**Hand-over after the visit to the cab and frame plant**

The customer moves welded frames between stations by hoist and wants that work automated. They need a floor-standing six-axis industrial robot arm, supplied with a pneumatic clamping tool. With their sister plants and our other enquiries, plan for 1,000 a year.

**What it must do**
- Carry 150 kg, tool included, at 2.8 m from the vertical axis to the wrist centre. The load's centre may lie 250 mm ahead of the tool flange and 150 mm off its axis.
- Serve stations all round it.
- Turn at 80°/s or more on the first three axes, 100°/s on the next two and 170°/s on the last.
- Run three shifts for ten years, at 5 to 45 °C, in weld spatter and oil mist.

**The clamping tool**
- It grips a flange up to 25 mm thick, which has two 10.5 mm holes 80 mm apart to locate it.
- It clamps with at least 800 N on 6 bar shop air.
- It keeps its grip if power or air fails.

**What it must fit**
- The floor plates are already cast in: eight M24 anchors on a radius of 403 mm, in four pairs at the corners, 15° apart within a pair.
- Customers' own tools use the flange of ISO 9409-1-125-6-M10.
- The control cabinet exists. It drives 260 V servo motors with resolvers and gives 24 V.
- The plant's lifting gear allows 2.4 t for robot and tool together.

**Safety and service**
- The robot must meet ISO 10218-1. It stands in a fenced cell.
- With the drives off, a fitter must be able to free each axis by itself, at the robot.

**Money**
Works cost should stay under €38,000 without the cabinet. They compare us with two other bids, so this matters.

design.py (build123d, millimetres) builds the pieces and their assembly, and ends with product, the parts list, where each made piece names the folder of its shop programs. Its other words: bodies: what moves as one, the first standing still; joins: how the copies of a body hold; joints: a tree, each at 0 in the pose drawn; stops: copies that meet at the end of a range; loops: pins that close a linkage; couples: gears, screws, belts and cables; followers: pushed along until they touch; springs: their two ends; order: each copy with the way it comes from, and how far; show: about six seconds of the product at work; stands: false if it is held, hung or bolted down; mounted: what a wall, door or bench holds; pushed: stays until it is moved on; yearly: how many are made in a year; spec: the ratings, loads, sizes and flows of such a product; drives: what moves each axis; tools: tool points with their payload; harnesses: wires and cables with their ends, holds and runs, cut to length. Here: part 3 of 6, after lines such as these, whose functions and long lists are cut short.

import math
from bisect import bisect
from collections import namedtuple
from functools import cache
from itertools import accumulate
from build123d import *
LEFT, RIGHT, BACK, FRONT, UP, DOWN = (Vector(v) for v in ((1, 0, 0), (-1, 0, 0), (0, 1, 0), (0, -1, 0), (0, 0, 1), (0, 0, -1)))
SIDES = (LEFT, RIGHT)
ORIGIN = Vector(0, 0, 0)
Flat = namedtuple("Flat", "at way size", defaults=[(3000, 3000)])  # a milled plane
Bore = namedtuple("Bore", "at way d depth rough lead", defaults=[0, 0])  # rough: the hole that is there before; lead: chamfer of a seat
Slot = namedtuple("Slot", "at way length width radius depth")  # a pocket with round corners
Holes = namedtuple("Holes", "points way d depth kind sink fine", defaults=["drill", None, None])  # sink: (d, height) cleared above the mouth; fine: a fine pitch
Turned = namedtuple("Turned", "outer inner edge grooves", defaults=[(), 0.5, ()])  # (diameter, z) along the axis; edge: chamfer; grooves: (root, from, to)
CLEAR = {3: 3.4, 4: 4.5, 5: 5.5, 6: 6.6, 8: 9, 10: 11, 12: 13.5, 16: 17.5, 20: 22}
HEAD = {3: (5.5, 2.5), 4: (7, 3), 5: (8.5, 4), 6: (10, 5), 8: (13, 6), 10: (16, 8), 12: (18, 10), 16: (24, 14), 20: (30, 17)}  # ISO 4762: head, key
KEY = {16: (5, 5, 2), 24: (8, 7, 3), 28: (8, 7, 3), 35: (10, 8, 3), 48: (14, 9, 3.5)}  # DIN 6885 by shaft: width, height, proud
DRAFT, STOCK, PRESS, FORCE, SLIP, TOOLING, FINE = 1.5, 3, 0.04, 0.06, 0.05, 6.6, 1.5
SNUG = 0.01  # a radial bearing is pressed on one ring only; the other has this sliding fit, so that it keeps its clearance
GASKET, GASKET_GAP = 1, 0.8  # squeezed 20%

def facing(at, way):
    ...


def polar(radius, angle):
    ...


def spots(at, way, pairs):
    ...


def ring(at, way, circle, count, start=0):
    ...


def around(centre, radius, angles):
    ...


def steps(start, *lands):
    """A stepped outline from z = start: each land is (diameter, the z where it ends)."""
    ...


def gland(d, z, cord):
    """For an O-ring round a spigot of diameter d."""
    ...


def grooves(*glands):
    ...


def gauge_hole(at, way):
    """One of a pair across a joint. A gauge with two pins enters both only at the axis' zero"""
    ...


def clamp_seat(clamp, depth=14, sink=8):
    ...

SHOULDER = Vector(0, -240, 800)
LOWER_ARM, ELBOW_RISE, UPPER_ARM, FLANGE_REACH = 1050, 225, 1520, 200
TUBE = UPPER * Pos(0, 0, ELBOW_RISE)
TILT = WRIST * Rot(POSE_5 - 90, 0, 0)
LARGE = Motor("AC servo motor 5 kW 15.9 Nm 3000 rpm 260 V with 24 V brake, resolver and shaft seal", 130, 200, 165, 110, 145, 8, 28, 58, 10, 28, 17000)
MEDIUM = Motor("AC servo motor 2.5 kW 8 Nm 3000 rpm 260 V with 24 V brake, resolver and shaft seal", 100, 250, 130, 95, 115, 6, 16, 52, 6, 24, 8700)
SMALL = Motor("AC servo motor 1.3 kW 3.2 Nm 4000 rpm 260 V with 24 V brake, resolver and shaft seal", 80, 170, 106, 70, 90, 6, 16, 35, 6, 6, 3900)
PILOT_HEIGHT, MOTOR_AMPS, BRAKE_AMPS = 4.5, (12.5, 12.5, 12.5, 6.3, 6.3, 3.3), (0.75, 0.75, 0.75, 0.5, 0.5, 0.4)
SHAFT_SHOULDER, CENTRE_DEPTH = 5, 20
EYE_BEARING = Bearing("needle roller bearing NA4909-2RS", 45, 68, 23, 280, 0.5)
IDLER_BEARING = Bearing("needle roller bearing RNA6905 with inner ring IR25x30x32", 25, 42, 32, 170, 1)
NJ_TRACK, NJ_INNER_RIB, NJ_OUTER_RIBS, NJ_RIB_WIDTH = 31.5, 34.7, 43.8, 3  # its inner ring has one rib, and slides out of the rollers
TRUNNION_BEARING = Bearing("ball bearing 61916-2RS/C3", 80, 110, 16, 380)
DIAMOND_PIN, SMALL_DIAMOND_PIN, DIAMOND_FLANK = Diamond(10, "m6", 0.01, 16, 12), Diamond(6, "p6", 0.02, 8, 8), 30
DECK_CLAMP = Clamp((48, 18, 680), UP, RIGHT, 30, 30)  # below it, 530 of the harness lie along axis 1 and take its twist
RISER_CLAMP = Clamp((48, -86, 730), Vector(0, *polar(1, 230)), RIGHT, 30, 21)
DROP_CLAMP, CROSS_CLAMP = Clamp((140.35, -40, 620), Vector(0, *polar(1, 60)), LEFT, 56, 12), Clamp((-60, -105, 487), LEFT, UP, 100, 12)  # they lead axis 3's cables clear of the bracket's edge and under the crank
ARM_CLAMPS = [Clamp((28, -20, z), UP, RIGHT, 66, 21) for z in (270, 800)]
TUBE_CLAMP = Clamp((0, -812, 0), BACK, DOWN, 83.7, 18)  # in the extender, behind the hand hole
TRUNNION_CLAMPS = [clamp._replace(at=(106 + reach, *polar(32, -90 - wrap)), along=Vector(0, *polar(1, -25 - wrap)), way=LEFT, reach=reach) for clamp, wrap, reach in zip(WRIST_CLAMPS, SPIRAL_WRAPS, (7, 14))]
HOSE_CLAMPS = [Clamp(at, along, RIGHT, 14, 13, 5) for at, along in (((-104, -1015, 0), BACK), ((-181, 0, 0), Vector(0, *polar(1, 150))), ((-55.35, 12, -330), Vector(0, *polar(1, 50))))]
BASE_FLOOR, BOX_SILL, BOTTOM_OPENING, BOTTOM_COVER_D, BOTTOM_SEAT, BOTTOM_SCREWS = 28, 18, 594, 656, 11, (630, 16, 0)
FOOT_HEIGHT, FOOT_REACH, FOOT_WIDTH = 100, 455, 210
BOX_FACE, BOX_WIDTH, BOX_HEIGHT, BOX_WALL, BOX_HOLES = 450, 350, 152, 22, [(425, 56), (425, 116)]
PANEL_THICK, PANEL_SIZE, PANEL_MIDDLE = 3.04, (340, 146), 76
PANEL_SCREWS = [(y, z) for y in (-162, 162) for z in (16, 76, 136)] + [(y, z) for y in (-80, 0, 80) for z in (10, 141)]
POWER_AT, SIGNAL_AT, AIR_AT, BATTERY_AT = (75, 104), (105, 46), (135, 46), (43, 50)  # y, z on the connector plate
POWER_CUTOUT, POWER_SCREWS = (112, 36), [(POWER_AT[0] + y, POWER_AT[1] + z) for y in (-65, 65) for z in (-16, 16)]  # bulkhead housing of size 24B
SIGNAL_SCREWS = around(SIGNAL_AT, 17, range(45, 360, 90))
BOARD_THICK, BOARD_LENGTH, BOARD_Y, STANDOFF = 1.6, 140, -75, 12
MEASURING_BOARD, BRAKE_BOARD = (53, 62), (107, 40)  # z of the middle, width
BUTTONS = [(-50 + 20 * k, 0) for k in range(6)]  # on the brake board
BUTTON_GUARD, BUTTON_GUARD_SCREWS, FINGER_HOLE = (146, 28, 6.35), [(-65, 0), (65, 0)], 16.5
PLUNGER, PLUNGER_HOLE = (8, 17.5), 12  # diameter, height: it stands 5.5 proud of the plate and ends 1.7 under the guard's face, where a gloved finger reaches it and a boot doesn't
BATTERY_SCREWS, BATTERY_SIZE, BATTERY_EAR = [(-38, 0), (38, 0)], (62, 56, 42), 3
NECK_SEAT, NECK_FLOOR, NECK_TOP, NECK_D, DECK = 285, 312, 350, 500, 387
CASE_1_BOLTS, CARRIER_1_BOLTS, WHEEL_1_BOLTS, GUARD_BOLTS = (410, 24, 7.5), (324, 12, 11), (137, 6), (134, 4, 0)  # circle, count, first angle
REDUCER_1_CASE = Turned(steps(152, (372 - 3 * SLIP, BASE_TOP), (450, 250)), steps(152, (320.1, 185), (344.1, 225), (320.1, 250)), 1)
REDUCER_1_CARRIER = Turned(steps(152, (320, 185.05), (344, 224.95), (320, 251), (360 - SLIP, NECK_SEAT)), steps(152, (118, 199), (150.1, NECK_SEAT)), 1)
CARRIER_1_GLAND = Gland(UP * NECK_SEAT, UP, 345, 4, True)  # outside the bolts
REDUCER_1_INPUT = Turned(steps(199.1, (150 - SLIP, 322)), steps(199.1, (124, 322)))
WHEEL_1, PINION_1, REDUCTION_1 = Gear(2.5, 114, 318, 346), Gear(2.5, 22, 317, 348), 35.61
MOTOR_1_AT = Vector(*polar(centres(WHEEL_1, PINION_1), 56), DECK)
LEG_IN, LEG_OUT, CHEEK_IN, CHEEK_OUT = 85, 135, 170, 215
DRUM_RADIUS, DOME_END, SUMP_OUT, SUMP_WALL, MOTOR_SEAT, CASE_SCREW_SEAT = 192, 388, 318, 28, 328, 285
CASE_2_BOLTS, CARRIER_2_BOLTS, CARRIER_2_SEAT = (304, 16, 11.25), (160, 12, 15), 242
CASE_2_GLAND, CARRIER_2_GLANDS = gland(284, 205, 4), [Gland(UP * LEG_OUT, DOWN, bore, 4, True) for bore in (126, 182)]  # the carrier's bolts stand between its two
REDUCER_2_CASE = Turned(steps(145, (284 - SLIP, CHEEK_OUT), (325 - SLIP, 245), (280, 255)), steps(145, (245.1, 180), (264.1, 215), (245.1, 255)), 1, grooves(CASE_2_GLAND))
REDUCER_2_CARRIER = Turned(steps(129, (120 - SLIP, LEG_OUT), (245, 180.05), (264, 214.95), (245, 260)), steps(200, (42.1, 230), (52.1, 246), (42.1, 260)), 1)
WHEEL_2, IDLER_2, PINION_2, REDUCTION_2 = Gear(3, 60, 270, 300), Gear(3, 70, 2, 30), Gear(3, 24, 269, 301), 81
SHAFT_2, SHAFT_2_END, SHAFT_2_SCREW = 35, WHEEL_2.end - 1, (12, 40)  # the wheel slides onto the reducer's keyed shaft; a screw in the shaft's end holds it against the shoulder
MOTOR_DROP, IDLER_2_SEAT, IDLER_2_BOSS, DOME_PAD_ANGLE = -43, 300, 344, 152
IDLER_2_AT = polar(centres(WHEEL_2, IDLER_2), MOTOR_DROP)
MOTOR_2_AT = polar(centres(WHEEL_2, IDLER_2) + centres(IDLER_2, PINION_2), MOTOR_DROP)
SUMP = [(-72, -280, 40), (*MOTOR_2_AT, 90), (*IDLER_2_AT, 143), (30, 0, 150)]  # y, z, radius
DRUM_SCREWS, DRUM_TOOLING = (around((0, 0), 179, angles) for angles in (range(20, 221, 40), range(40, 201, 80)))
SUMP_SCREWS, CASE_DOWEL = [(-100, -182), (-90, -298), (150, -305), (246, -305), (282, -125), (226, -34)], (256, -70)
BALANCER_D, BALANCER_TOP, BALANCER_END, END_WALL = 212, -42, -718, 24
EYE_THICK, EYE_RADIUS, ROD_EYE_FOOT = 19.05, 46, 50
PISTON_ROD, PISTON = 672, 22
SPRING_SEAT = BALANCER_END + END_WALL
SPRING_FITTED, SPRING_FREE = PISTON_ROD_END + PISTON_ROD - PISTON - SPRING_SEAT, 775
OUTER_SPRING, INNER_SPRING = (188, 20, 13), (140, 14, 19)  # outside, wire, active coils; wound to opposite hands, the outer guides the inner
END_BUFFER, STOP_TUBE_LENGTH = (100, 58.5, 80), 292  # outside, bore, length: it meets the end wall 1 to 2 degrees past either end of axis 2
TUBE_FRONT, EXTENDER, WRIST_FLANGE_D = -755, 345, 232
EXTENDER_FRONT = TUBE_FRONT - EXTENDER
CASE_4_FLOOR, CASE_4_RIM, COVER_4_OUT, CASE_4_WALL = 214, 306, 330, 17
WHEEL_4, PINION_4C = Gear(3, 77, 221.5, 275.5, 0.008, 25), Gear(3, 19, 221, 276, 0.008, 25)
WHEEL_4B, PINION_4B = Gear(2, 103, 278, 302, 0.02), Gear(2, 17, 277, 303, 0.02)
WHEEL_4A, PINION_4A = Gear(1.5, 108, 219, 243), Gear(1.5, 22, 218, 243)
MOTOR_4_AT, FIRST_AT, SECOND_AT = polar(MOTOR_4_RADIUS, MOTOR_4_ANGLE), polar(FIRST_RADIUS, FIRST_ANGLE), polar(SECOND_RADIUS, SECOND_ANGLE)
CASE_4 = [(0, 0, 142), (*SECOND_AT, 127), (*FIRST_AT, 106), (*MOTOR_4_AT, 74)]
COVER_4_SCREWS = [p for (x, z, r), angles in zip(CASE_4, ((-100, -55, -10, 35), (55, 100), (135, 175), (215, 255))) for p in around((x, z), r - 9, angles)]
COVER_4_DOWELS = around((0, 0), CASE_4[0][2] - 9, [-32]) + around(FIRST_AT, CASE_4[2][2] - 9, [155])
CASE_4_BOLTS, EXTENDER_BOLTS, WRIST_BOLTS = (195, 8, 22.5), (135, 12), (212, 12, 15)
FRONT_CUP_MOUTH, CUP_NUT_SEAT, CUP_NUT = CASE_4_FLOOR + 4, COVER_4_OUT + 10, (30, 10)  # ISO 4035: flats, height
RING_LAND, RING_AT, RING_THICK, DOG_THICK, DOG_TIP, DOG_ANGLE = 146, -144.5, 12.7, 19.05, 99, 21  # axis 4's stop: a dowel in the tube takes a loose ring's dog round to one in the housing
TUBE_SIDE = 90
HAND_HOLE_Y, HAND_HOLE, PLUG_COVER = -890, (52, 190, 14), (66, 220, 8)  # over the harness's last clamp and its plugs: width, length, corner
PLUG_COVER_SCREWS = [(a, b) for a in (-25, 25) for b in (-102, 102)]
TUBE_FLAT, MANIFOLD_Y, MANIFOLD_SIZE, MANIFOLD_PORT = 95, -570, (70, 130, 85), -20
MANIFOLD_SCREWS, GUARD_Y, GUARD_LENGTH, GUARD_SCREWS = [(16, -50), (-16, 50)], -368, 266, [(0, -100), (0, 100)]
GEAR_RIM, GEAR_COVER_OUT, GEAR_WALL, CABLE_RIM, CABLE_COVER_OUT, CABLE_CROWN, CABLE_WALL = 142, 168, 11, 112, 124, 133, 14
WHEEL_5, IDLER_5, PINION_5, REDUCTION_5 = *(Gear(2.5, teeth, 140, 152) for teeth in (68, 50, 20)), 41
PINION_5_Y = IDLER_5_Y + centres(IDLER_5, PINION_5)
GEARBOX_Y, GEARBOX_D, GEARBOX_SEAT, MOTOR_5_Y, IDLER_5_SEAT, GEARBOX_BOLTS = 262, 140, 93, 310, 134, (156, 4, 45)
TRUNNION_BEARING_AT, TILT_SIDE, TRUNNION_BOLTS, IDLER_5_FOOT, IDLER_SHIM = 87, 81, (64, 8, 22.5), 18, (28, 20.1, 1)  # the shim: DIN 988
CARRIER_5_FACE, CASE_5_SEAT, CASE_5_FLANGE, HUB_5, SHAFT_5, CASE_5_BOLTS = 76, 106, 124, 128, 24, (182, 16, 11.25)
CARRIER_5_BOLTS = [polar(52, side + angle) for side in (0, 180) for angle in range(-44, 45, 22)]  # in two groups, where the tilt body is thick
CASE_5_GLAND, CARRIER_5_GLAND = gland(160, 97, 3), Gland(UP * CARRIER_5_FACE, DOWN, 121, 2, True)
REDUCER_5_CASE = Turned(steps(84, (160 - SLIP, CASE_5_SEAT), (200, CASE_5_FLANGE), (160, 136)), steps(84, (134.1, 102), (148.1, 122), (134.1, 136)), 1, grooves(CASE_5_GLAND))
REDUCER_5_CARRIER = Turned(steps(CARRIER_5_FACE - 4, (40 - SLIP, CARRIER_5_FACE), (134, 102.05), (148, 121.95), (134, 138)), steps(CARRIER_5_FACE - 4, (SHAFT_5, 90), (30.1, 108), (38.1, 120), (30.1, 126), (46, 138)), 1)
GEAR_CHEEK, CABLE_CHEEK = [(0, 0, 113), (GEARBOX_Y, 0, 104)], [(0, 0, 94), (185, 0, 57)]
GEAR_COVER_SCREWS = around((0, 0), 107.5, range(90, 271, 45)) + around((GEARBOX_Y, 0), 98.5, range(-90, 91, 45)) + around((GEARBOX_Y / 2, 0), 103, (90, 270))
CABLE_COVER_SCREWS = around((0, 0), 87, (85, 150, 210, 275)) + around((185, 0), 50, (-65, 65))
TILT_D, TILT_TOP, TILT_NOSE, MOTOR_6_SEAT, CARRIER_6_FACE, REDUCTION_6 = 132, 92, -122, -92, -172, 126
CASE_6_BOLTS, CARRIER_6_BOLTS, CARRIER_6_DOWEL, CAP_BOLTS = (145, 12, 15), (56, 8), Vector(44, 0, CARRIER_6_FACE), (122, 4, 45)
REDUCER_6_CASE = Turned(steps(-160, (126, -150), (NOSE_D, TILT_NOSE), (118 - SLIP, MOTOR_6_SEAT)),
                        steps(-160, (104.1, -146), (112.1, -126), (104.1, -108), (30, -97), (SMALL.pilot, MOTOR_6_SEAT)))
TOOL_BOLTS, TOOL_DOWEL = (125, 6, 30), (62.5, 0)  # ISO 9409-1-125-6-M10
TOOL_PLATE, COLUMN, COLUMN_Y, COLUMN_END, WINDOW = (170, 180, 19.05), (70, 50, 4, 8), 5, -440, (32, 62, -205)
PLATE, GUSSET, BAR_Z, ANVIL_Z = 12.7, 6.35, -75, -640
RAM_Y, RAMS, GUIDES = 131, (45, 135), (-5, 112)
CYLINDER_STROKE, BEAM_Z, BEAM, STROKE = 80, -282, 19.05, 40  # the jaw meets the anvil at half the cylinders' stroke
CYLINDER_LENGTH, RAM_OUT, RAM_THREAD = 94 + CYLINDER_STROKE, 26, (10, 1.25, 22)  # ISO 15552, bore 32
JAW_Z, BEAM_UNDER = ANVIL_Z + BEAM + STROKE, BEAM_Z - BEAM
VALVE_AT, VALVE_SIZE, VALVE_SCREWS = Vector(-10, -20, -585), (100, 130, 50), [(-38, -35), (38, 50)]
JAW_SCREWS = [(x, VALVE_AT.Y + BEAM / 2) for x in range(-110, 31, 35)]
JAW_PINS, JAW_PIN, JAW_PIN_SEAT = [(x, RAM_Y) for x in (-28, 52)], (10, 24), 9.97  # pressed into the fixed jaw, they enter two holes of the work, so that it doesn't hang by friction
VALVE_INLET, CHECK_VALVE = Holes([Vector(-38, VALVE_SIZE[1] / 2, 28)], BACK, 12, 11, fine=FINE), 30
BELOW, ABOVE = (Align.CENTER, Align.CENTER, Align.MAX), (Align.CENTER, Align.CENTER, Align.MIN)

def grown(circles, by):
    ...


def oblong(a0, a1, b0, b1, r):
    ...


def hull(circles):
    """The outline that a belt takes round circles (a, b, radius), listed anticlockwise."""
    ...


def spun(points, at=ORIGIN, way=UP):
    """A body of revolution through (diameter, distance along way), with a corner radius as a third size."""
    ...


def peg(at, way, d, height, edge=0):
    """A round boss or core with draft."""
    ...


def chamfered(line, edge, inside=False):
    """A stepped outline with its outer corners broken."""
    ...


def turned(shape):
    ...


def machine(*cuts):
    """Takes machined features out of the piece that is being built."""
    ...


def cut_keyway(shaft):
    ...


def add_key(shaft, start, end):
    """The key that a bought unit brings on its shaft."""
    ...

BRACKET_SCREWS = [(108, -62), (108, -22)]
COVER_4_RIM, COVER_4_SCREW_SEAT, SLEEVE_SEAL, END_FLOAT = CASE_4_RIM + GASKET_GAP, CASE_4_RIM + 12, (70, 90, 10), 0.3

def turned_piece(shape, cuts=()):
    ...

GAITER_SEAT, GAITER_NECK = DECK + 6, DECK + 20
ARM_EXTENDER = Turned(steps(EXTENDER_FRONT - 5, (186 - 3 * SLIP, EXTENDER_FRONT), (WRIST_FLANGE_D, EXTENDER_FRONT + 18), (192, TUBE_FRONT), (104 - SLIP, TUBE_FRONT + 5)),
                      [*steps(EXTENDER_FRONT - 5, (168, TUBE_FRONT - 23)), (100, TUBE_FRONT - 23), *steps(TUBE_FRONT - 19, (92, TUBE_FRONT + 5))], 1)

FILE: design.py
ARM_EXTENDER_CUTS = [Holes(ring(UP * EXTENDER_FRONT, DOWN, *WRIST_BOLTS), DOWN, CLEAR[10], 20), Holes(ring(UP * TUBE_FRONT, UP, *EXTENDER_BOLTS), UP, CLEAR[12], 25),
                     *[Flat((side.X * TUBE_SIDE, 0, -890), side, (300, 320)) for side in SIDES], Slot((-TUBE_SIDE, 0, HAND_HOLE_Y), RIGHT, HAND_HOLE[1], HAND_HOLE[0], HAND_HOLE[2], 12),
                     Holes(spots((-TUBE_SIDE, 0, HAND_HOLE_Y), RIGHT, PLUG_COVER_SCREWS), RIGHT, 5, 13, "tap"),
                     *[Slot((side.X * TUBE_SIDE, off, TUBE_FRONT - 45), side, 80, 26, 8, 14) for side in SIDES for off in (-61, 61)],  # four notches at its rear end
                     Holes([Vector(0, -96, TUBE_CLAMP.at[1])], FRONT, TUBE_CLAMP.stud, 15, "tap"), clamp_seat(HOSE_CLAMPS[0]._replace(at=(HOSE_CLAMPS[0].at[0], 0, HOSE_CLAMPS[0].at[1])), 8, 0)]


def make_arm_extender():
    return turned_piece(ARM_EXTENDER, ARM_EXTENDER_CUTS)


CABLE_SLEEVE = Turned(steps(200, (SLEEVE_SEAL[0] + FORCE, COVER_4_OUT)), steps(200, (60, COVER_4_OUT)), 1.5)


def make_cable_sleeve():
    return turned_piece(CABLE_SLEEVE)


TRUNNION_END = TRUNNION_BEARING_AT + TRUNNION_BEARING.width + 3
TRUNNION = Turned(steps(TILT_SIDE - 5, (46 - SLIP, TILT_SIDE), (TRUNNION_BEARING.bore + 0.02, TRUNNION_END - 3), (85, TRUNNION_END)), steps(TILT_SIDE - 5, (40, TRUNNION_END)), 0.8)
TRUNNION_CUTS = [Holes(ring(UP * (TRUNNION_END - 7), UP, *TRUNNION_BOLTS), UP, CLEAR[6], 20, sink=(11, 7)), Holes(spots(UP * TRUNNION_END, UP, [c.at[1:] for c in TRUNNION_CLAMPS]), UP, 5, 8, "tap")]


def make_trunnion():
    return turned_piece(TRUNNION, TRUNNION_CUTS)


MOTOR_CAP = Turned([*steps(TILT_TOP - 4, (113 - 2 * SLIP, TILT_TOP), (TILT_D, TILT_TOP + 14)), (124, 118), (106, 126), (80, 130)])
MOTOR_CAP_CUTS = [Bore(UP * (TILT_TOP - 4), DOWN, 100, 30), Holes(ring(UP * (TILT_TOP + 8), UP, *CAP_BOLTS), UP, CLEAR[4], 9, sink=(12, 28))]


def make_motor_cap():
    return turned_piece(MOTOR_CAP, MOTOR_CAP_CUTS)


TOOL_FLANGE = Turned(steps(-FLANGE_REACH, (160, -FLANGE_REACH + 20), (104, CARRIER_6_FACE), (30 - SLIP, CARRIER_6_FACE + 4)), edge=1)
TOOL_FLANGE_CUTS = [  # ISO 9409-1-125-6-M10
    Bore(DOWN * FLANGE_REACH, DOWN, 80, 8, 0, 0.5), Holes(ring(DOWN * FLANGE_REACH, DOWN, *TOOL_BOLTS), DOWN, 10, 23, "tap"),
    Holes(spots(DOWN * FLANGE_REACH, DOWN, [TOOL_DOWEL]), DOWN, 10, 12, "ream"), Holes(ring(DOWN * (FLANGE_REACH - 19), DOWN, *CARRIER_6_BOLTS), DOWN, CLEAR[10], 11, sink=(18, 11)),
    Holes([CARRIER_6_DOWEL], UP, 6, 8, "dowel"), gauge_hole((0, -80, 10 - FLANGE_REACH), FRONT)]


def make_tool_flange():
    return turned_piece(TOOL_FLANGE, TOOL_FLANGE_CUTS)


# ---------------------------------------------------------------- balancer
CAP_RIM, CAP_IN, SHELL_BORE, CAP_THREAD, GUIDE_THREAD, GUIDE_SEAT = BALANCER_TOP - 12, BALANCER_TOP - 28, 200, 202, 36, 75
BALANCER_CAP = Turned(steps(CAP_IN, (CAP_THREAD, CAP_RIM), (BALANCER_D, BALANCER_TOP)), steps(CAP_IN, (GUIDE_THREAD, BALANCER_TOP)), 1.5)
BALANCER_CAP_CUTS = [Holes(ring(UP * BALANCER_TOP, UP, 172, 2, 90), UP, 10, 32, "tap")]  # vents; for service, two M10 x 50 in them take the springs' force
BALANCER_SHELL = Turned(steps(BALANCER_END + 10, (BALANCER_D, CAP_RIM)), steps(BALANCER_END + 10, (SHELL_BORE, CAP_IN - 4), (CAP_THREAD, CAP_RIM)))
BALANCER_END_WALL = Turned(steps(BALANCER_END, (BALANCER_D, BALANCER_END + 10), (SHELL_BORE - 0.4, SPRING_SEAT)), steps(BALANCER_END, (GUIDE_SEAT, SPRING_SEAT)), 1.5)
CLAMP_RING_BOLTS, CLAMP_RING = (98, 4, 45), 3.04
# The rod runs in two PTFE-lined bushes, 390 to 600 apart, which bear 900 N at most: one in the guide ring, behind a wiper, and one in its own piston end, on the guide tube
ROD_BUSH, GUIDE_BUSH, WIPER = (65, 60, 20), (44, 40, 40), (68, 59.5, 4)  # ISO 3547: outside, bore, length
GUIDE_FLANGE, GUIDE_END = 8, -380
BALANCER_END_WALL_CUTS = [Bore(UP * BALANCER_END, DOWN, 82, GUIDE_FLANGE, GUIDE_SEAT), Holes(ring(UP * BALANCER_END, DOWN, *CLAMP_RING_BOLTS), DOWN, 6, 12, "tap")]
GUIDE_RING = Turned(steps(BALANCER_END, (81, BALANCER_END + GUIDE_FLANGE), (GUIDE_SEAT - SLIP, SPRING_SEAT)), steps(BALANCER_END, (WIPER[0], BALANCER_END + WIPER[2]), (ROD_BUSH[0], SPRING_SEAT)))
GUIDE_TUBE = Turned(steps(GUIDE_END, (GUIDE_BUSH[1] - 2 * SLIP, CAP_IN), (GUIDE_THREAD, BALANCER_TOP - 2)), steps(GUIDE_END, (26, BALANCER_TOP - 2)),
                    0.8, [(33.7, CAP_IN, CAP_IN + 4)])
PISTON_ROD_TUBE = Turned(steps(0, (ROD_BUSH[1] - 2 * SLIP, PISTON_ROD - PISTON), (56, PISTON_ROD)), steps(0, (48, 28), (46, 36), (42, PISTON_ROD - GUIDE_BUSH[2]), (GUIDE_BUSH[0], PISTON_ROD)))
BALANCER_PISTON = Turned(steps(PISTON_ROD - PISTON, (194, PISTON_ROD)), steps(PISTON_ROD - PISTON, (56, PISTON_ROD)), 1.5)
STOP_TUBE_END = PISTON_ROD - PISTON - STOP_TUBE_LENGTH
STOP_TUBE = Turned(steps(STOP_TUBE_END, (70, PISTON_ROD - PISTON)), steps(STOP_TUBE_END, (60, PISTON_ROD - PISTON)))
ROD_PLUG = Turned(steps(-8, (72, 0), (48, 24)), edge=1.5)


def make_balancer_cap():
    return turned_piece(BALANCER_CAP, BALANCER_CAP_CUTS)


def make_balancer_shell():
    return turned_piece(BALANCER_SHELL)


def make_balancer_end_wall():
    return turned_piece(BALANCER_END_WALL, BALANCER_END_WALL_CUTS)


def make_guide_ring():
    return turned_piece(GUIDE_RING)


def make_guide_tube():
    return turned_piece(GUIDE_TUBE)


def make_piston_rod():
    return turned_piece(PISTON_ROD_TUBE)


def make_balancer_piston():
    return turned_piece(BALANCER_PISTON)


def make_stop_tube():
    return turned_piece(STOP_TUBE)


def make_rod_plug():
    return turned_piece(ROD_PLUG)


# ================================================================ pieces of plate, sheet and bar
def pierce(points, d):
    with Locations(*points):
        Circle(d / 2, mode=Mode.SUBTRACT)


EYE_CUTS = [Bore(UP * EYE_THICK, UP, EYE_BEARING.outside - PRESS, EYE_THICK + 0.5, 0, 1)]


def eye(foot, width):
    """A balancer's eye: its foot, of that width, lies so far below the bore."""
    with BuildPart() as piece:
        with BuildSketch():
            Circle(EYE_RADIUS)
            shoulder = polar(EYE_RADIUS, math.degrees(math.acos(EYE_RADIUS / math.hypot(foot, width / 2)) - math.atan2(foot, width / 2)))
            Polygon((-width / 2, -foot), (width / 2, -foot), shoulder, (-shoulder[0], shoulder[1]), align=None)
            split(bisect_by=Plane.ZX.offset(-foot))
        extrude(amount=EYE_THICK)
        machine(*EYE_CUTS)
    return piece.part


def make_cap_eye():
    return eye(-BALANCER_TOP, 140)


def make_rod_eye():
    return eye(ROD_EYE_FOOT, 54)


def make_clamp_ring():
    with BuildPart() as piece:
        with BuildSketch():
            Circle(58)
            pierce([ORIGIN], 64)
            pierce(ring(ORIGIN, UP, *CLAMP_RING_BOLTS), CLEAR[6])
        extrude(amount=CLAMP_RING)
    return piece.part


def gasket(outside, width, holes, drum=()):
    with BuildPart() as piece:
        with BuildSketch():
            for k, (circles, mode) in enumerate(((outside, Mode.ADD), (grown(outside, -width), Mode.SUBTRACT))):
                add(hull(circles), mode=mode)
                if drum:
                    Circle(drum[k], mode=mode)
            for points, d in holes:
                pierce(points, d)
        extrude(amount=GASKET)
    return piece.part


def make_gear_case_gasket():
    return gasket(grown(SUMP, -1), SUMP_WALL - 2, [([*DRUM_SCREWS, *SUMP_SCREWS, CASE_DOWEL], CLEAR[10])], (DRUM_RADIUS - 1, 164))


def make_roll_cover_gasket():
    return gasket(grown(CASE_4, -0.5), CASE_4_WALL - 1, [(COVER_4_SCREWS + COVER_4_DOWELS, CLEAR[6])])


def make_gear_cover_gasket():
    return gasket(GEAR_CHEEK, GEAR_WALL, [(GEAR_COVER_SCREWS, CLEAR[5])])


def make_cable_cover_gasket():
    return gasket(CABLE_CHEEK, CABLE_WALL, [(CABLE_COVER_SCREWS, CLEAR[5])])


def cover(size, thick, holes, window=None):
    """A plate with round corners: width, length, corner."""
    with BuildPart() as piece:
        with BuildSketch():
            RectangleRounded(*size)
            if window:
                RectangleRounded(*window, mode=Mode.SUBTRACT)
            for points, d in holes:
                pierce(points, d)
        extrude(amount=thick)
    return piece.part


def make_plug_cover():
    return cover(PLUG_COVER, PANEL_THICK, [(PLUG_COVER_SCREWS, CLEAR[5])])


def make_plug_cover_gasket():
    return cover(PLUG_COVER, GASKET, [(PLUG_COVER_SCREWS, CLEAR[5])], HAND_HOLE)


def make_button_guard():
    return cover((*BUTTON_GUARD[:2], 5), BUTTON_GUARD[2], [(BUTTONS, FINGER_HOLE), (BUTTON_GUARD_SCREWS, CLEAR[4])])


def make_button_membrane():  # it grips the plungers, and seals their holes in the plate
    return cover((*BUTTON_GUARD[:2], 5), GASKET, [(BUTTONS, PLUNGER[0] - 0.4), (BUTTON_GUARD_SCREWS, CLEAR[4])])


def make_connector_plate_gasket():
    w, h = PANEL_SIZE
    return gasket(oblong(-w / 2, w / 2, PANEL_MIDDLE - h / 2, PANEL_MIDDLE + h / 2, 16), 15, [(PANEL_SCREWS, CLEAR[6])])


def bottom_disc(thick, bore=0):
    with BuildPart() as piece:
        with BuildSketch():
            Circle(BOTTOM_COVER_D / 2)
            if bore:
                pierce([ORIGIN], bore)
            pierce(ring(ORIGIN, UP, *BOTTOM_SCREWS), CLEAR[6])
        extrude(amount=thick)
    return piece.part


def make_bottom_cover():
    return bottom_disc(PANEL_THICK)


def make_bottom_cover_gasket():
    return bottom_disc(GASKET, BOTTOM_OPENING + 6)


def stop_ring(thick, hoop=0):
    with BuildPart() as piece:
        with BuildSketch():
            Circle(DOG_TIP)
            Polygon((0, 0), *around((0, 0), 2 * DOG_TIP, (90 - DOG_ANGLE, 90 + DOG_ANGLE)), align=None, mode=Mode.INTERSECT)
            if hoop:
                Circle(RING_LAND / 2 + hoop)
            pierce([ORIGIN], RING_LAND + 0.6)
        extrude(amount=thick)
    return piece.part


def make_stop_ring():
    return stop_ring(RING_THICK, 13)


def make_stop_dog():
    return stop_ring(DOG_THICK)


def board_holes(board):
    return [(a * (BOARD_LENGTH / 2 - 5), b * (board[1] / 2 - 5)) for a in (-1, 0, 1) for b in (-1, 1)]


def board_place(board):
    """A board lies behind the connector plate, its sockets toward the inside of the base."""
    return Plane((BOX_FACE + GASKET_GAP + PANEL_THICK - STANDOFF, BOARD_Y, board[0]), x_dir=FRONT, z_dir=RIGHT).location


def on_panel(board, points):
    return [(BOARD_Y - a, board[0] + b) for a, b in points]


GUARD_ON_PANEL, BATTERY_ON_PANEL = on_panel(BRAKE_BOARD, BUTTON_GUARD_SCREWS), [(BATTERY_AT[0] + a, BATTERY_AT[1] + b) for a, b in BATTERY_SCREWS]


def make_connector_plate():
    with BuildPart() as plate:
        with BuildSketch():
            with Locations((0, PANEL_MIDDLE)):
                RectangleRounded(*PANEL_SIZE, 5)
            with Locations(POWER_AT):
                RectangleRounded(*POWER_CUTOUT, 3, mode=Mode.SUBTRACT)
            for points, d in ((PANEL_SCREWS, CLEAR[6]), (POWER_SCREWS + GUARD_ON_PANEL + BATTERY_ON_PANEL, CLEAR[4]), (SIGNAL_SCREWS, 3), ([SIGNAL_AT], 21), ([AIR_AT], 16.5), (on_panel(BRAKE_BOARD, BUTTONS), PLUNGER_HOLE)):
                pierce(points, d)
            for board in (MEASURING_BOARD, BRAKE_BOARD):
                pierce(on_panel(board, board_holes(board)), 4.2)
        extrude(amount=PANEL_THICK)
    return plate.part


def bare_board(board):
    with BuildPart() as piece:
        with BuildSketch():
            Rectangle(BOARD_LENGTH, board[1])
            pierce(board_holes(board), 3.2)
        extrude(amount=BOARD_THICK)
    return piece.part


def make_measuring_board():
    return bare_board(MEASURING_BOARD)


def make_brake_board():
    return bare_board(BRAKE_BOARD)


BRACKET_THICK, BRACKET_BEND, BRACKET_HEEL, BRACKET_TOE, BRACKET_Y = 6.35, 8, DECK_CLAMP.at[0] + DECK_CLAMP.reach, 121, (-76, 14)
BRACKET_LEG = [(BRACKET_Y[1], 450), (34, 660), (34, 696), (-84, 743), (-98, 735), (BRACKET_Y[0], 450)]  # y, z
HARNESS_BRACKET_CUTS = [clamp_seat(c, BRACKET_THICK + 3, 0) for c in (DECK_CLAMP, RISER_CLAMP, DROP_CLAMP)]


def make_harness_bracket():
    x, z, t, top = BRACKET_HEEL, DECK, BRACKET_THICK, 800
    with BuildPart() as bracket:
        with BuildSketch(Plane.XZ) as angle:
            Polygon((x, z), (BRACKET_TOE, z), (BRACKET_TOE, z + t), (x + t, z + t), (x + t, top), (x, top), align=None)
            fillet(angle.vertices().sort_by_distance((x, z, 0))[0], BRACKET_BEND + t)
            fillet(angle.vertices().sort_by_distance((x + t, z + t, 0))[0], BRACKET_BEND)
        extrude(amount=200, both=True)
        with BuildSketch(Plane.YZ):
            Polygon(*[(y, DECK - 1) for y in BRACKET_Y], *BRACKET_LEG, align=None)
        extrude(amount=200, mode=Mode.INTERSECT)
        machine(Holes(spots(UP * (DECK + t), UP, BRACKET_SCREWS), UP, CLEAR[8], t), *HARNESS_BRACKET_CUTS)
    return bracket.part


MANIFOLD_OUTLET, MANIFOLD_SEAT = 55, 48
AIR_MANIFOLD_CUTS = [Holes(spots(UP * MANIFOLD_SEAT, UP, MANIFOLD_SCREWS), UP, CLEAR[6], 10, sink=(11, MANIFOLD_SIZE[2] - MANIFOLD_SEAT)),
                     Holes([BACK * MANIFOLD_PORT], DOWN, 12, 14, "tap", fine=FINE), Holes([BACK * MANIFOLD_PORT], DOWN, 9, MANIFOLD_OUTLET + 7, "point"),
                     *[Holes([Vector(0, -MANIFOLD_SIZE[1] / 2, MANIFOLD_OUTLET)], FRONT, *size) for size in ((12, 14, "tap", None, FINE), (8, MANIFOLD_SIZE[1] / 2 + MANIFOLD_PORT))],
                     Holes(spots(ORIGIN, DOWN, MANIFOLD_SCREWS), DOWN, CLEAR[6], MANIFOLD_SEAT - 6)]


def make_air_manifold():
    with BuildPart() as block:
        Box(*MANIFOLD_SIZE, align=ABOVE)
        machine(*AIR_MANIFOLD_CUTS)
    return block.part


RAIL = (60, 30, 12)  # width, height, corner
HOSE_RAIL_CUTS = [Holes(spots(UP * 20, UP, GUARD_SCREWS), UP, CLEAR[6], 22, sink=(11, 10))]


def make_hose_rail():
    with BuildPart() as rail:
        with BuildSketch(Plane.XZ):
            RectangleRounded(*RAIL, align=(Align.CENTER, Align.MIN))
        extrude(amount=GUARD_LENGTH / 2, both=True)
        machine(*HOSE_RAIL_CUTS)
    return rail.part


# ---------------------------------------------------------------- tool: a welded frame, and a jaw that two cylinders press onto an anvil
def plate(outline, thick, holes=(), radius=4):
    with BuildPart() as piece:
        with BuildSketch() as flat:
            Polygon(*outline, align=None)
            if radius:
                fillet(flat.vertices(), radius)
            for points, d in holes:
                pierce(points, d)
        extrude(amount=thick)
    return piece.part


def rectangle(a0, a1, b0, b1):
    return [(a0, b0), (a1, b0), (a1, b1), (a0, b1)]


COLUMN_BACK, HEAD_UNDER = COLUMN_Y + COLUMN[1] / 2, COLUMN_END - PLATE
RAM_POINTS, GUIDE_POINTS = [(x, RAM_Y) for x in RAMS], [(x, RAM_Y) for x in GUIDES]
CYLINDER_BOLTS = [(a, b) for a in (-16.25, 16.25) for b in (-16.25, 16.25)]  # ISO 15552, bore 32


def make_tool_plate():
    w, h, t = TOOL_PLATE
    return plate(rectangle(-w / 2, w / 2, -w / 2, h - w / 2), t, [(ring(ORIGIN, UP, *TOOL_BOLTS), CLEAR[10]), ([TOOL_DOWEL], 10), ([ORIGIN], 20)], 8)


def make_tool_column():
    w, h, wall, r = COLUMN
    with BuildPart() as column:
        with BuildSketch(Plane.XY.offset(COLUMN_END)):
            RectangleRounded(w, h, r)
            RectangleRounded(w - 2 * wall, h - 2 * wall, r - wall, mode=Mode.SUBTRACT)
        extrude(amount=-COLUMN_END - TOOL_PLATE[2])
        with BuildSketch(Plane.XZ):
            with Locations((0, WINDOW[2])):
                RectangleRounded(*WINDOW[:2], 5)
        extrude(amount=h, mode=Mode.SUBTRACT)
    return column.part


def make_tool_gusset():
    return plate([(-10, COLUMN_END), (COLUMN_BACK, COLUMN_END), (88, BAR_Z - 20), (88, -TOOL_PLATE[2]), (-75, -TOOL_PLATE[2]), (-75, -25), (-10, -85)], GUSSET, [([HOSE_CLAMPS[2].at[1:]], 5)], 0)


def make_cylinder_bar():
    tongue = COLUMN[0] / 2 - 0.1  # it lies between the gussets and is welded to both and to the column; its hole passes one of the flange's screws
    outline = [(-tongue, COLUMN_BACK), (tongue, COLUMN_BACK), (tongue, 88), (165, 88), (165, 165), (-50, 165), (-50, 88), (-tongue, 88)]
    return plate(outline, PLATE, [([(x + a, y + b) for x, y in RAM_POINTS for a, b in CYLINDER_BOLTS], CLEAR[6]), ([(0, TOOL_BOLTS[0] / 2)], 19)], 0)


def make_head_plate():
    return plate([(-102, -26), (52, -26), (52, 60), (145, 100), (145, 165), (-40, 165), (-102, 10)], PLATE, [(GUIDE_POINTS, 20)], 8)


TOOL_WALL_CUTS = [Holes(spots((VALVE_AT.X, VALVE_AT.Z, BEAM), UP, VALVE_SCREWS), UP, 6, 22, "tap"), Holes([Vector(x, ANVIL_Z, BEAM / 2) for x, _ in JAW_SCREWS], FRONT, 8, 16, "tap")]


def make_tool_wall():
    with BuildPart() as wall:
        add(plate([(-135, ANVIL_Z), (45, ANVIL_Z), (45, HEAD_UNDER), (-97, HEAD_UNDER)], BEAM, radius=0))
        machine(*TOOL_WALL_CUTS)
    return wall.part


def make_fixed_jaw():
    return plate([(-150, VALVE_AT.Y), (52, VALVE_AT.Y), (75, 160), (-40, 160), (-150, 20)], PLATE, [(JAW_SCREWS, CLEAR[8]), (JAW_PINS, JAW_PIN_SEAT)], 8)


def make_cross_beam():
    return plate(rectangle(-30, 158, RAM_Y - 22, RAM_Y + 22), BEAM, [(RAM_POINTS, RAM_THREAD[0]), (GUIDE_POINTS, 12)])


MOVING_JAW_CUTS = [Holes(spots(UP * 9, UP, GUIDE_POINTS), DOWN, CLEAR[8], 12, sink=(15, 9)), Holes(spots(ORIGIN, UP, JAW_PINS), DOWN, JAW_PIN[0] + 2, BEAM + 1)]


def make_moving_jaw():
    with BuildPart() as jaw:
        add(plate(rectangle(-45, 142, RAM_Y - 28, RAM_Y + 28), BEAM))
        machine(*MOVING_JAW_CUTS)
    return jaw.part


SLEEVE_END, SLEEVE_BUSH = HEAD_UNDER - 95, (18, 16, 25)  # ISO 3547: outside, bore, length
CENTRING_BOSS = Turned(steps(-15, (20 - SLIP, 0), (80 - SLIP, 7.5)))  # for the recess of ISO 9409-1-125-6-M10
GUIDE_SLEEVE = Turned(steps(SLEEVE_END, (50, HEAD_UNDER)), steps(SLEEVE_END, (SLEEVE_BUSH[0], HEAD_UNDER)), 1)
GUIDE_ROD = Turned(steps(JAW_Z, (16 - 2 * SLIP, BEAM_UNDER), (12, BEAM_Z - 1)), grooves=[(9.4, BEAM_UNDER, BEAM_UNDER + 4)])
GUIDE_ROD_CUTS = [Holes([UP * JAW_Z], DOWN, 8, 18, "tap"), Holes([Vector(8, 0, JAW_Z + 28)], LEFT, 5, 18)]  # the cross hole takes a tommy bar


def make_centring_boss():
    return turned_piece(CENTRING_BOSS)


def make_guide_sleeve():
    return turned_piece(GUIDE_SLEEVE)


def make_guide_rod():
    return turned_piece(GUIDE_ROD, GUIDE_ROD_CUTS)


# ================================================================ bought pieces
def motor_rooms(motor):
    """Rotor, brake and resolver inside a motor: (diameter, from, to)."""
    f, n = motor.frame, motor.length
    return (round(0.55 * f), 22, n - 78), (round(0.75 * f), n - 70, n - 36), (52, n - 28, n - 8)


def motor_sockets(motor, out):
    """Power and signal socket: middle of the mouth, and diameter."""
    x, z, sizes = motor.frame / 2 + motor.box / 2, motor.length - 34, (27, 20) if motor is LARGE else (20, 14)
    return [(Vector(x, 0, z) + out * 38 + out.cross(LEFT) * off, d) for off, d in zip((-13, 15), sizes)]


def motor_gland(motor):
    return gland(motor.pilot, -PILOT_HEIGHT / 2, 2)


def centre_hole(motor):
    return Holes([DOWN * motor.reach], DOWN, motor.centre, CENTRE_DEPTH)

def make_stator(motor, out=None):
    f, (rotor, brake, resolver) = motor.frame, motor_rooms(motor)
    with BuildPart() as stator:
        with BuildSketch():
            Rectangle(f, f)
            Circle(motor.corners / 2, mode=Mode.INTERSECT)
        extrude(amount=motor.length)
        fillet(stator.faces().sort_by(Axis.Z)[-1].edges(), 6)
        with BuildSketch(Plane.XY.offset(motor.length - 50)):  # the seam of the end cap
            Circle(motor.corners)
            RectangleRounded(f - 2, f - 2, f / 4, mode=Mode.SUBTRACT)
        extrude(amount=1.5, mode=Mode.SUBTRACT)
        add(turned(Turned(steps(-PILOT_HEIGHT, (motor.pilot - 0.02, 1)), edge=0.3, grooves=grooves(motor_gland(motor)))))
        machine(Holes(ring(UP * 12, UP, motor.circle, 4, 45), UP, CLEAR[motor.screw], 12, sink=(3 * motor.screw, motor.length)))
        machine(Slot(UP * motor.length, UP, 0.6 * f, 0.6 * f, 4, 1.5))  # the square panel in its end
        with Locations((f / 2, 0, motor.length - 34 if out else -MOTOR_6_SEAT)):
            Box(motor.box, *((54, 54) if out else (36, 30)), align=(Align.MIN, Align.CENTER, Align.CENTER))
        for mouth, d in motor_sockets(motor, out) if out else ():
            add(spun([(0, -12), (d, -12), (d, 0), (0, 0)], mouth, out))
        shaft = motor.shaft + 4.1
        add(spun([(0, -5), *steps(-5, (shaft, rotor[1] - 0.05), (rotor[0] + 1.5, rotor[2] + 0.05), (shaft, brake[1]), (brake[0], brake[2]), (shaft, resolver[1]),
                                  (resolver[0], resolver[2])), (0, resolver[2])]), mode=Mode.SUBTRACT)
    return stator.part


def make_rotor(motor):
    d, start, end = motor_rooms(motor)[0]
    with BuildPart() as rotor:
        add(turned(Turned(steps(-motor.reach, (motor.shaft, -SHAFT_SHOULDER), (motor.shaft + 4, start), (d, end), (motor.shaft + 4, motor.length - 10)))))
        add_key(motor.shaft, -motor.reach + 3, -12)
        machine(centre_hole(motor))
    return rotor.part


def make_brake(motor):
    d, start, end = motor_rooms(motor)[1]
    return turned_piece(Turned(steps(start, (d, end - 12), (d - 14, end - 6), (d, end)), steps(start, (motor.shaft + 4.1, end))))


def make_resolver(motor):
    d, start, end = motor_rooms(motor)[2]
    return turned_piece(Turned(steps(start, (d, end)), steps(start, (motor.shaft + 4.6, end))))


REDUCER_1_TAPS, INPUT_1_TAPS = Holes(ring(UP * NECK_SEAT, UP, *CARRIER_1_BOLTS), UP, 16, 30), Holes(ring(UP * 322, UP, *WHEEL_1_BOLTS), UP, 6, 18)
INPUT_2_TAP = Holes([UP * (SHAFT_2_END - 10)], UP, SHAFT_2_SCREW[0], 28, sink=(CLEAR[SHAFT_2_SCREW[0]], 10))
GEARBOX_TAPS = Holes(ring(BACK * MOTOR_5_Y, BACK, MEDIUM.circle, 4, 45), BACK, 6, 12)
CASE_6_TAPS, CARRIER_6_TAPS = Holes(ring(UP * MOTOR_6_SEAT, UP, SMALL.circle, 4, 45), UP, 6, 12), Holes(ring(UP * CARRIER_6_FACE, DOWN, *CARRIER_6_BOLTS), DOWN, 10, 20)


def make_turn_reducer_case():
    return turned_piece(REDUCER_1_CASE, [Holes(ring(UP * 250, UP, *CASE_1_BOLTS), UP, CLEAR[12], 60)])


def make_turn_reducer_carrier():
    return turned_piece(REDUCER_1_CARRIER, [REDUCER_1_TAPS, CARRIER_1_GLAND])


def make_turn_reducer_input():
    return turned_piece(REDUCER_1_INPUT, [INPUT_1_TAPS])


def make_shoulder_reducer_case():
    return turned_piece(REDUCER_2_CASE, [Holes(ring(UP * 245, UP, *CASE_2_BOLTS), UP, CLEAR[12], 30)])


def make_shoulder_reducer_carrier():
    return turned_piece(REDUCER_2_CARRIER, [Holes(ring(UP * CARRIER_2_SEAT, UP, *CARRIER_2_BOLTS), UP, CLEAR[16], CARRIER_2_SEAT - LEG_OUT, sink=(26, 20)), *CARRIER_2_GLANDS])


def make_shoulder_reducer_input():
    with BuildPart() as shaft:
        add(turned(Turned(steps(200.05, (42, 230.05), (52, 245.95), (42, WHEEL_2.start), (SHAFT_2 - SNUG, SHAFT_2_END)))))
        add_key(SHAFT_2, WHEEL_2.start + 2, WHEEL_2.end - 2)
        machine(INPUT_2_TAP)
    return shaft.part


def make_tilt_reducer_case():
    return turned_piece(REDUCER_5_CASE, [Holes(ring(UP * CASE_5_FLANGE, UP, *CASE_5_BOLTS), UP, CLEAR[8], CASE_5_FLANGE - CASE_5_SEAT)])


def make_tilt_reducer_carrier():
    return turned_piece(REDUCER_5_CARRIER, [Holes(spots(UP * CASE_5_FLANGE, UP, CARRIER_5_BOLTS), UP, CLEAR[12], CASE_5_FLANGE - CARRIER_5_FACE, sink=(19, 15)), CARRIER_5_GLAND])


def keyed_shaft(outline):
    with BuildPart() as shaft:
        add(turned(Turned(outline)))
        add_key(SHAFT_5, HUB_5 + 2, WHEEL_5.end - 2)
    return shaft.part


def make_tilt_reducer_input():
    return keyed_shaft(steps(90.05, (30, 108.05), (38, 119.95), (30, HUB_5), (SHAFT_5, WHEEL_5.end)))


GEARBOX_OUTPUT, GEARBOX_GLAND = steps(-30, (22, 60), (44, 120), (32, HUB_5), (SHAFT_5, PINION_5.end)), gland(GEARBOX_D, GEARBOX_SEAT - 5, 2)
GEARBOX_INPUT = steps(PINION_5_Y + 12, (30, 270), (40, 290), (30, MOTOR_5_Y - 6))


def make_tilt_gearbox_case():
    room = lambda line: [(0, line[0][1] - 0.05), *[(d + 0.1, z + math.copysign(0.05, z - line[2][1] - 1)) for d, z in line], (0, line[-1][1] + 0.05)]
    with BuildPart() as case:
        add(facing(BACK * GEARBOX_Y, RIGHT) * turned(Turned(steps(-54, (GEARBOX_D - SLIP, GEARBOX_SEAT), (172, GEARBOX_SEAT + 8)), (), 1, grooves(GEARBOX_GLAND))))
        add(peg((-GEARBOX_SEAT, PINION_5_Y, 0), RIGHT, 62, HUB_5 - 2 - GEARBOX_SEAT, 2))
        machine(Flat((14, MOTOR_5_Y, 0), BACK, (140, 200)), Bore(BACK * MOTOR_5_Y, BACK, MEDIUM.pilot, 6), GEARBOX_TAPS,
                Holes(ring((-GEARBOX_SEAT - 8, GEARBOX_Y, 0), RIGHT, *GEARBOX_BOLTS), RIGHT, CLEAR[8], 8))
        add([spun(room(GEARBOX_OUTPUT), BACK * PINION_5_Y, RIGHT), spun(room(GEARBOX_INPUT), way=BACK)], mode=Mode.SUBTRACT)
    return case.part


def make_tilt_gearbox_output():
    return keyed_shaft(GEARBOX_OUTPUT)


def input_sleeve(outer, shaft):
    with BuildPart() as sleeve:
        add(turned(Turned(outer, steps(outer[0][1], (shaft, outer[-1][1])))))
        cut_keyway(shaft)
    return sleeve.part


def make_tilt_gearbox_input():
    return input_sleeve(GEARBOX_INPUT, MEDIUM.shaft)


def make_twist_reducer_case():
    return turned_piece(REDUCER_6_CASE, [Holes(ring(DOWN * 150, DOWN, *CASE_6_BOLTS), DOWN, CLEAR[6], 28), CASE_6_TAPS])


def make_twist_reducer_carrier():
    return turned_piece(Turned(steps(CARRIER_6_FACE, (104, -145.95), (112, -126.05), (104, -109))),
                        [CARRIER_6_TAPS, Bore(UP * CARRIER_6_FACE, DOWN, 30, 5), Bore(DOWN * 109, UP, 34.1, 23), Holes([CARRIER_6_DOWEL], DOWN, 6, 9)])


def make_twist_reducer_input():
    return input_sleeve(steps(-131.95, (34, -108.05), (29.9, -98)), SMALL.shaft)


def raceway(bearing, play):  # rolling elements, cage and seals are drawn as one with the inner ring
    """Where a bearing's rings part."""
    d, w, depth = (bearing.bore + bearing.outside) / 2, bearing.width, (bearing.outside - bearing.bore) / 4
    slope = depth / 2 if "taper" in bearing.name else 0
    return [(d - depth / 2 + 8 * play, 0), (d - depth / 2 + 8 * play, w / 4 - play / 2), (d + depth + play, w / 4 - play / 2),
            (d + depth - slope + play, 3 * w / 4 + play / 2), (d - depth / 2 + 8 * play, 3 * w / 4 + play / 2), (d - depth / 2 + 8 * play, w)]


def make_inner_ring(bearing):
    with BuildPart() as piece:
        add(spun(raceway(bearing, 0) + chamfered(steps(0, (bearing.bore, bearing.width)), 0.6, inside=True)[::-1]))
    return piece.part


def make_outer_ring(bearing):
    start, end = bearing.width - bearing.cup if bearing.cup else bearing.side, bearing.width - bearing.side
    race = [(d, min(max(z, start), end)) for d, z in raceway(bearing, 0.1)]
    with BuildPart() as piece:
        add(spun(chamfered(steps(start, (bearing.outside, end)), 0.6) + race[::-1]))
    return piece.part


def make_nj_inner_ring(bearing):
    """Its rib stands on z = 0; the other end leads into the rollers."""
    track = [*steps(0, (NJ_INNER_RIB, NJ_RIB_WIDTH), (NJ_TRACK, bearing.width - 2)), (NJ_TRACK - 1.2, bearing.width)]
    with BuildPart() as piece:
        add(spun(track + chamfered(steps(0, (bearing.bore, bearing.width)), 0.6, inside=True)[::-1]))
    return piece.part


def make_nj_outer_ring(bearing):  # rollers and cage stay in the outer ring, and are drawn as one with it
    rollers = steps(0, (NJ_OUTER_RIBS, NJ_RIB_WIDTH + SLIP), (NJ_TRACK + 2 * SLIP, bearing.width - NJ_RIB_WIDTH), (NJ_OUTER_RIBS, bearing.width))
    return turned_piece(Turned(steps(0, (bearing.outside, bearing.width)), rollers, 0.6))


def make_lip_seal(bore, outside, width):
    lip = bore - 0.6
    with BuildPart() as seal:
        add(spun([(outside, 0), (outside, width), (outside - 4, width), (outside - 4, 2), (bore + 6, 2), (bore + 4, width - 2), (lip, width - 2), (lip, width - 4), (bore + 2, 0)]))
    return seal.part


def make_o_ring(seat):
    with BuildPart() as piece:
        Torus((seat.bore + seat.cord) / 2, seat.cord / 2)
    return piece.part


def make_gaiter():  # it closes the cable tube, and turns with it and the deck clamp
    top, wall, bore = Vector(DECK_CLAMP.at) + DOWN * 14, 3, 115.5
    with BuildPart() as gaiter:
        for inside, mode in ((0, Mode.ADD), (wall, Mode.SUBTRACT)):
            for at, d in ((UP * (GAITER_SEAT + 1), bore), (UP * (GAITER_NECK + 2), bore), (top - (9, 5, 100), 58), (top + DOWN * inside, 48)):
                with BuildSketch(Plane(at)):
                    Circle(d / 2 + wall - inside)
            loft(ruled=True, mode=mode)
        machine(Holes([top], UP, DECK_CLAMP.bore + 1, wall))
    return gaiter.part


def make_lock_nut(size):
    thread, _, outside, width = size
    with BuildPart() as nut:
        add(turned(Turned(steps(0, (outside, width)), steps(0, (thread, width)), 0.8)))
        with PolarLocations(outside / 2, 4, 45):
            Box(6, 7, 40, mode=Mode.SUBTRACT)
    return nut.part


@cache
def make_screw(d, length):
    head, key = HEAD[d]
    with BuildPart() as screw:
        add(spun([(0, -length), (d - 0.8, -length), (d, 0.4 - length), (d, 0), (head, 0), (head, 0.9 * d), (head - 0.18 * d, d), (0, d)]))
        with BuildSketch(Plane.XY.offset(d)):
            RegularPolygon(key / 2, 6, major_radius=False)
        extrude(amount=-0.55 * d, mode=Mode.SUBTRACT)
    return screw.part


def hex_headed(d, length, flats, height, collar=None, bore=0):
    with BuildPart() as piece:
        with BuildSketch():
            RegularPolygon(flats / 2, 6, major_radius=False)
        extrude(amount=height)
        Cylinder(d / 2, length, align=BELOW)
        if collar:
            Cylinder(collar[0] / 2, collar[1], align=ABOVE)
        if bore:
            Cylinder(bore / 2, 200, mode=Mode.SUBTRACT)
    return piece.part


def make_floor_bolt():
    return hex_headed(24, FOOT_HEIGHT, 36, 19, (44, 4))  # it goes on into the floor, and is drawn down to it


def make_oil_plug():
    with BuildPart() as piece:  # it seals by the taper of its thread, which is drawn straight
        Cylinder(8, 10, align=BELOW)
        with BuildSketch():
            RegularPolygon(4, 6, major_radius=False)
        extrude(amount=-5, mode=Mode.SUBTRACT)
    return piece.part


def make_air_fitting():
    return hex_headed(12, 9, 14, 7, (13, 18), 6)


def make_air_inlet():
    return hex_headed(16, 24, 22, 8, (14, 30), 6)


def make_dowel(d, length):
    return turned_piece(Turned(steps(0, (d, length)), edge=d / 10))


def make_diamond_pin(size):
    """The head stands on z = 0. It bears on two narrow lands, and leaves its hole room along x."""
    d, _, over, shank, head = size
    land = d / 10
    waist = land + d / 2 * math.tan(math.radians(DIAMOND_FLANK))
    with BuildPart() as pin:
        add(turned(Turned(steps(-shank, (d + over, 0), (d - SLIP, head)), edge=d / 10)))
        with BuildSketch():
            Circle(d)
            Polygon((waist, 0), (land, d / 2), (-land, d / 2), (-waist, 0), (-land, -d / 2), (land, -d / 2), align=None, mode=Mode.SUBTRACT)
        extrude(amount=head, mode=Mode.SUBTRACT)
    return pin.part


def make_key(shaft, length):
    width, height, _ = KEY[shaft]
    with BuildPart() as key:
        with BuildSketch(Plane.YZ):
            SlotOverall(length, width, rotation=90)
        extrude(amount=height)
    return key.part


def make_nut(d, flats, height, collar=None):
    with BuildPart() as nut:
        with BuildSketch():
            RegularPolygon(flats / 2, 6, major_radius=False)
        extrude(amount=height)
        if collar:
            add(spun([(0, height), (0.94 * flats, height), (0.8 * flats, collar), (0, collar)]))
        Cylinder(d / 2, 60, mode=Mode.SUBTRACT)
    return nut.part


def make_buffer(d, height, stud):
    with BuildPart() as buffer:
        add(spun([(0, -stud - 4), (stud, -stud - 4), (stud, 0), (d, 0), (d - 6, height, d / 8), (0, height)]))
    return buffer.part


def make_spring(size):  # a coil with closed, ground ends, drawn as the tube that it fills
    with BuildPart() as spring:
        with BuildSketch():
            Circle(size[0] / 2)
            Circle(size[0] / 2 - size[1], mode=Mode.SUBTRACT)
        extrude(amount=SPRING_FITTED)
    return spring.part


def make_outer_spring():
    return make_spring(OUTER_SPRING)


def make_inner_spring():
    return make_spring(INNER_SPRING)


def stud_length(clamp):
    return 18 if clamp in ARM_CLAMPS else 10 if clamp.stud == 8 else 5


def make_clamp(clamp):  # the ring opens to take the harness, and is drawn shut in one piece
    """A lined cable clamp on a stand-off: the ring lies about x, the stud points down."""
    with BuildPart() as piece:
        Cylinder(clamp.bore / 2 + clamp.stud / 2.5, 2.5 * clamp.stud, rotation=(0, 90, 0))
        Cylinder(0.8 * clamp.stud, clamp.reach, align=BELOW)
        Cylinder(clamp.stud / 2, clamp.reach + stud_length(clamp), align=BELOW)
        Cylinder(clamp.bore / 2, 40, rotation=(0, 90, 0), mode=Mode.SUBTRACT)
    return piece.part


def make_power_socket():
    with BuildPart() as socket:
        for size, start, end in (((140, 44), 0, 5), ((120, 43), 5, 29), ((POWER_CUTOUT[0] - 2, POWER_CUTOUT[1] - 1), -22, 0)):
            with BuildSketch(Plane.XY.offset(start)):
                RectangleRounded(*size, 4)
            extrude(amount=end - start)
        with BuildSketch(Plane.XY.offset(29)):
            RectangleRounded(*POWER_CUTOUT, 3)
        extrude(amount=-12, mode=Mode.SUBTRACT)
        machine(Holes([Vector(y - POWER_AT[0], z - POWER_AT[1], 5) for y, z in POWER_SCREWS], UP, CLEAR[4], 5))
    return socket.part


def make_signal_socket():
    with BuildPart() as socket:
        with BuildSketch():
            RectangleRounded(32, 32, 4)
            pierce([(y - SIGNAL_AT[0], z - SIGNAL_AT[1]) for y, z in SIGNAL_SCREWS], CLEAR[3])
        extrude(amount=2.5)
        add(turned(Turned(steps(-20, (20, 0.5), (23, 26)), steps(14, (20, 26)))))
    return socket.part


def make_tool_socket():
    return hex_headed(16, 18, 19, 4, (12, 14))


def make_standoff():
    return turned_piece(Turned(steps(0, (4.2, STANDOFF)), steps(0, (3, STANDOFF)), 0.05))


def make_button():
    with BuildPart() as button:
        Box(12, 12, 4, align=ABOVE)
        Cylinder(PLUNGER[0] / 2, PLUNGER[1], align=ABOVE)
    return button.part


def make_battery():
    with BuildPart() as battery:
        with BuildSketch():
            SlotOverall(90, 30)
            pierce(BATTERY_SCREWS, CLEAR[4])
        extrude(amount=BATTERY_EAR)
        with BuildSketch():
            RectangleRounded(*BATTERY_SIZE[:2], 8)
        extrude(amount=BATTERY_SIZE[2])
    return battery.part


CYLINDER_TAPS, END_CAP, RAM_SHOULDER = Holes(spots(ORIGIN, UP, CYLINDER_BOLTS), UP, 6, 16), 36, -CYLINDER_LENGTH - RAM_OUT
RAM_END = RAM_SHOULDER - RAM_THREAD[2]


def make_cylinder_body():
    with BuildPart() as body:
        with BuildSketch():
            RectangleRounded(47, 47, 6)
        extrude(amount=-CYLINDER_LENGTH)
        add(spun([(0, RAM_END), *steps(RAM_END, (12.1, END_CAP - CYLINDER_LENGTH), (32, -END_CAP)), (0, -END_CAP)]), mode=Mode.SUBTRACT)
        machine(CYLINDER_TAPS)
    return body.part


def make_cylinder_ram():
    return turned_piece(Turned(steps(RAM_END, (RAM_THREAD[0], RAM_SHOULDER), (12, END_CAP - CYLINDER_LENGTH + CYLINDER_STROKE), (31.9, -END_CAP))))


def make_valve():
    with BuildPart() as valve:
        with BuildSketch():
            RectangleRounded(*VALVE_SIZE[:2], 5)
            pierce(VALVE_SCREWS, CLEAR[6])
        extrude(amount=VALVE_SIZE[2])
        with BuildSketch(Plane.XY.offset(VALVE_SIZE[2])):
            SlotOverall(66, 8, rotation=90)
        extrude(amount=2)
        machine(VALVE_INLET)
    return valve.part


def make_check_valve():  # its poppet isn't drawn
    return hex_headed(12, 9, 14, 18, (13, CHECK_VALVE), 6)


# ================================================================ where the pieces stand
WORLD, AT_SHOULDER = Location(), Pos(SHOULDER)


def on(link, at, way, turn=0):
    return link * facing(at, way).location * Rot(0, 0, turn)


def meshed(driven, gear, place, pinion):
    """place, turned about its axis until the pinion's teeth stand in the gaps of the gear at driven."""
    bearing = lambda a, b: math.degrees(math.atan2((a.inverse() * b).position.Y, (a.inverse() * b).position.X))
    turn = bearing(place, driven) + (bearing(driven, place) * gear.teeth + 180) / pinion.teeth
    return place * Rot(0, 0, turn % (360 / pinion.teeth))


def clamp_place(link, clamp):
    return link * Plane(clamp.at, x_dir=clamp.along, z_dir=clamp.way).location


def lifted(places, z):
    return [place * Pos(0, 0, z) for place in places]


DRIVES = [on(AT_SHOULDER, ORIGIN, side) for side in SIDES]
IDLER_PINS = [on(AT_SHOULDER, (side.X * IDLER_2_SEAT, *IDLER_2_AT), -side) for side in SIDES]
IDLERS_2 = [meshed(drive, WHEEL_2, on(AT_SHOULDER, (side.X * (IDLER_2_SEAT - IDLER_BEARING.width), *IDLER_2_AT), side), IDLER_2) for side, drive in zip(SIDES, DRIVES)]
PINIONS_2 = [meshed(idler, IDLER_2, on(AT_SHOULDER, (0, *MOTOR_2_AT), side), PINION_2) for side, idler in zip(SIDES, IDLERS_2)]
PINION_1_PLACE = meshed(WORLD, WHEEL_1, Pos(MOTOR_1_AT.X, MOTOR_1_AT.Y), PINION_1)
ROLL = on(TUBE, ORIGIN, BACK)
SECOND = meshed(ROLL, WHEEL_4, on(TUBE, spots(ORIGIN, BACK, [SECOND_AT])[0], BACK), PINION_4C)
FIRST = meshed(SECOND, WHEEL_4B, on(TUBE, spots(ORIGIN, BACK, [FIRST_AT])[0], BACK), PINION_4B)
PINION_4_PLACE = meshed(FIRST, WHEEL_4A, on(TUBE, spots(ORIGIN, BACK, [MOTOR_4_AT])[0], BACK), PINION_4A)
SECOND_SHOULDERS = [on(SECOND, UP * FRONT_CUP_MOUTH, DOWN), on(SECOND, UP * CASE_4_RIM, UP)]  # each bearing's rib lies against one, and guides the shaft one way
TILT_LEFT, TILT_RIGHT = (on(TILT, ORIGIN, side) for side in SIDES)
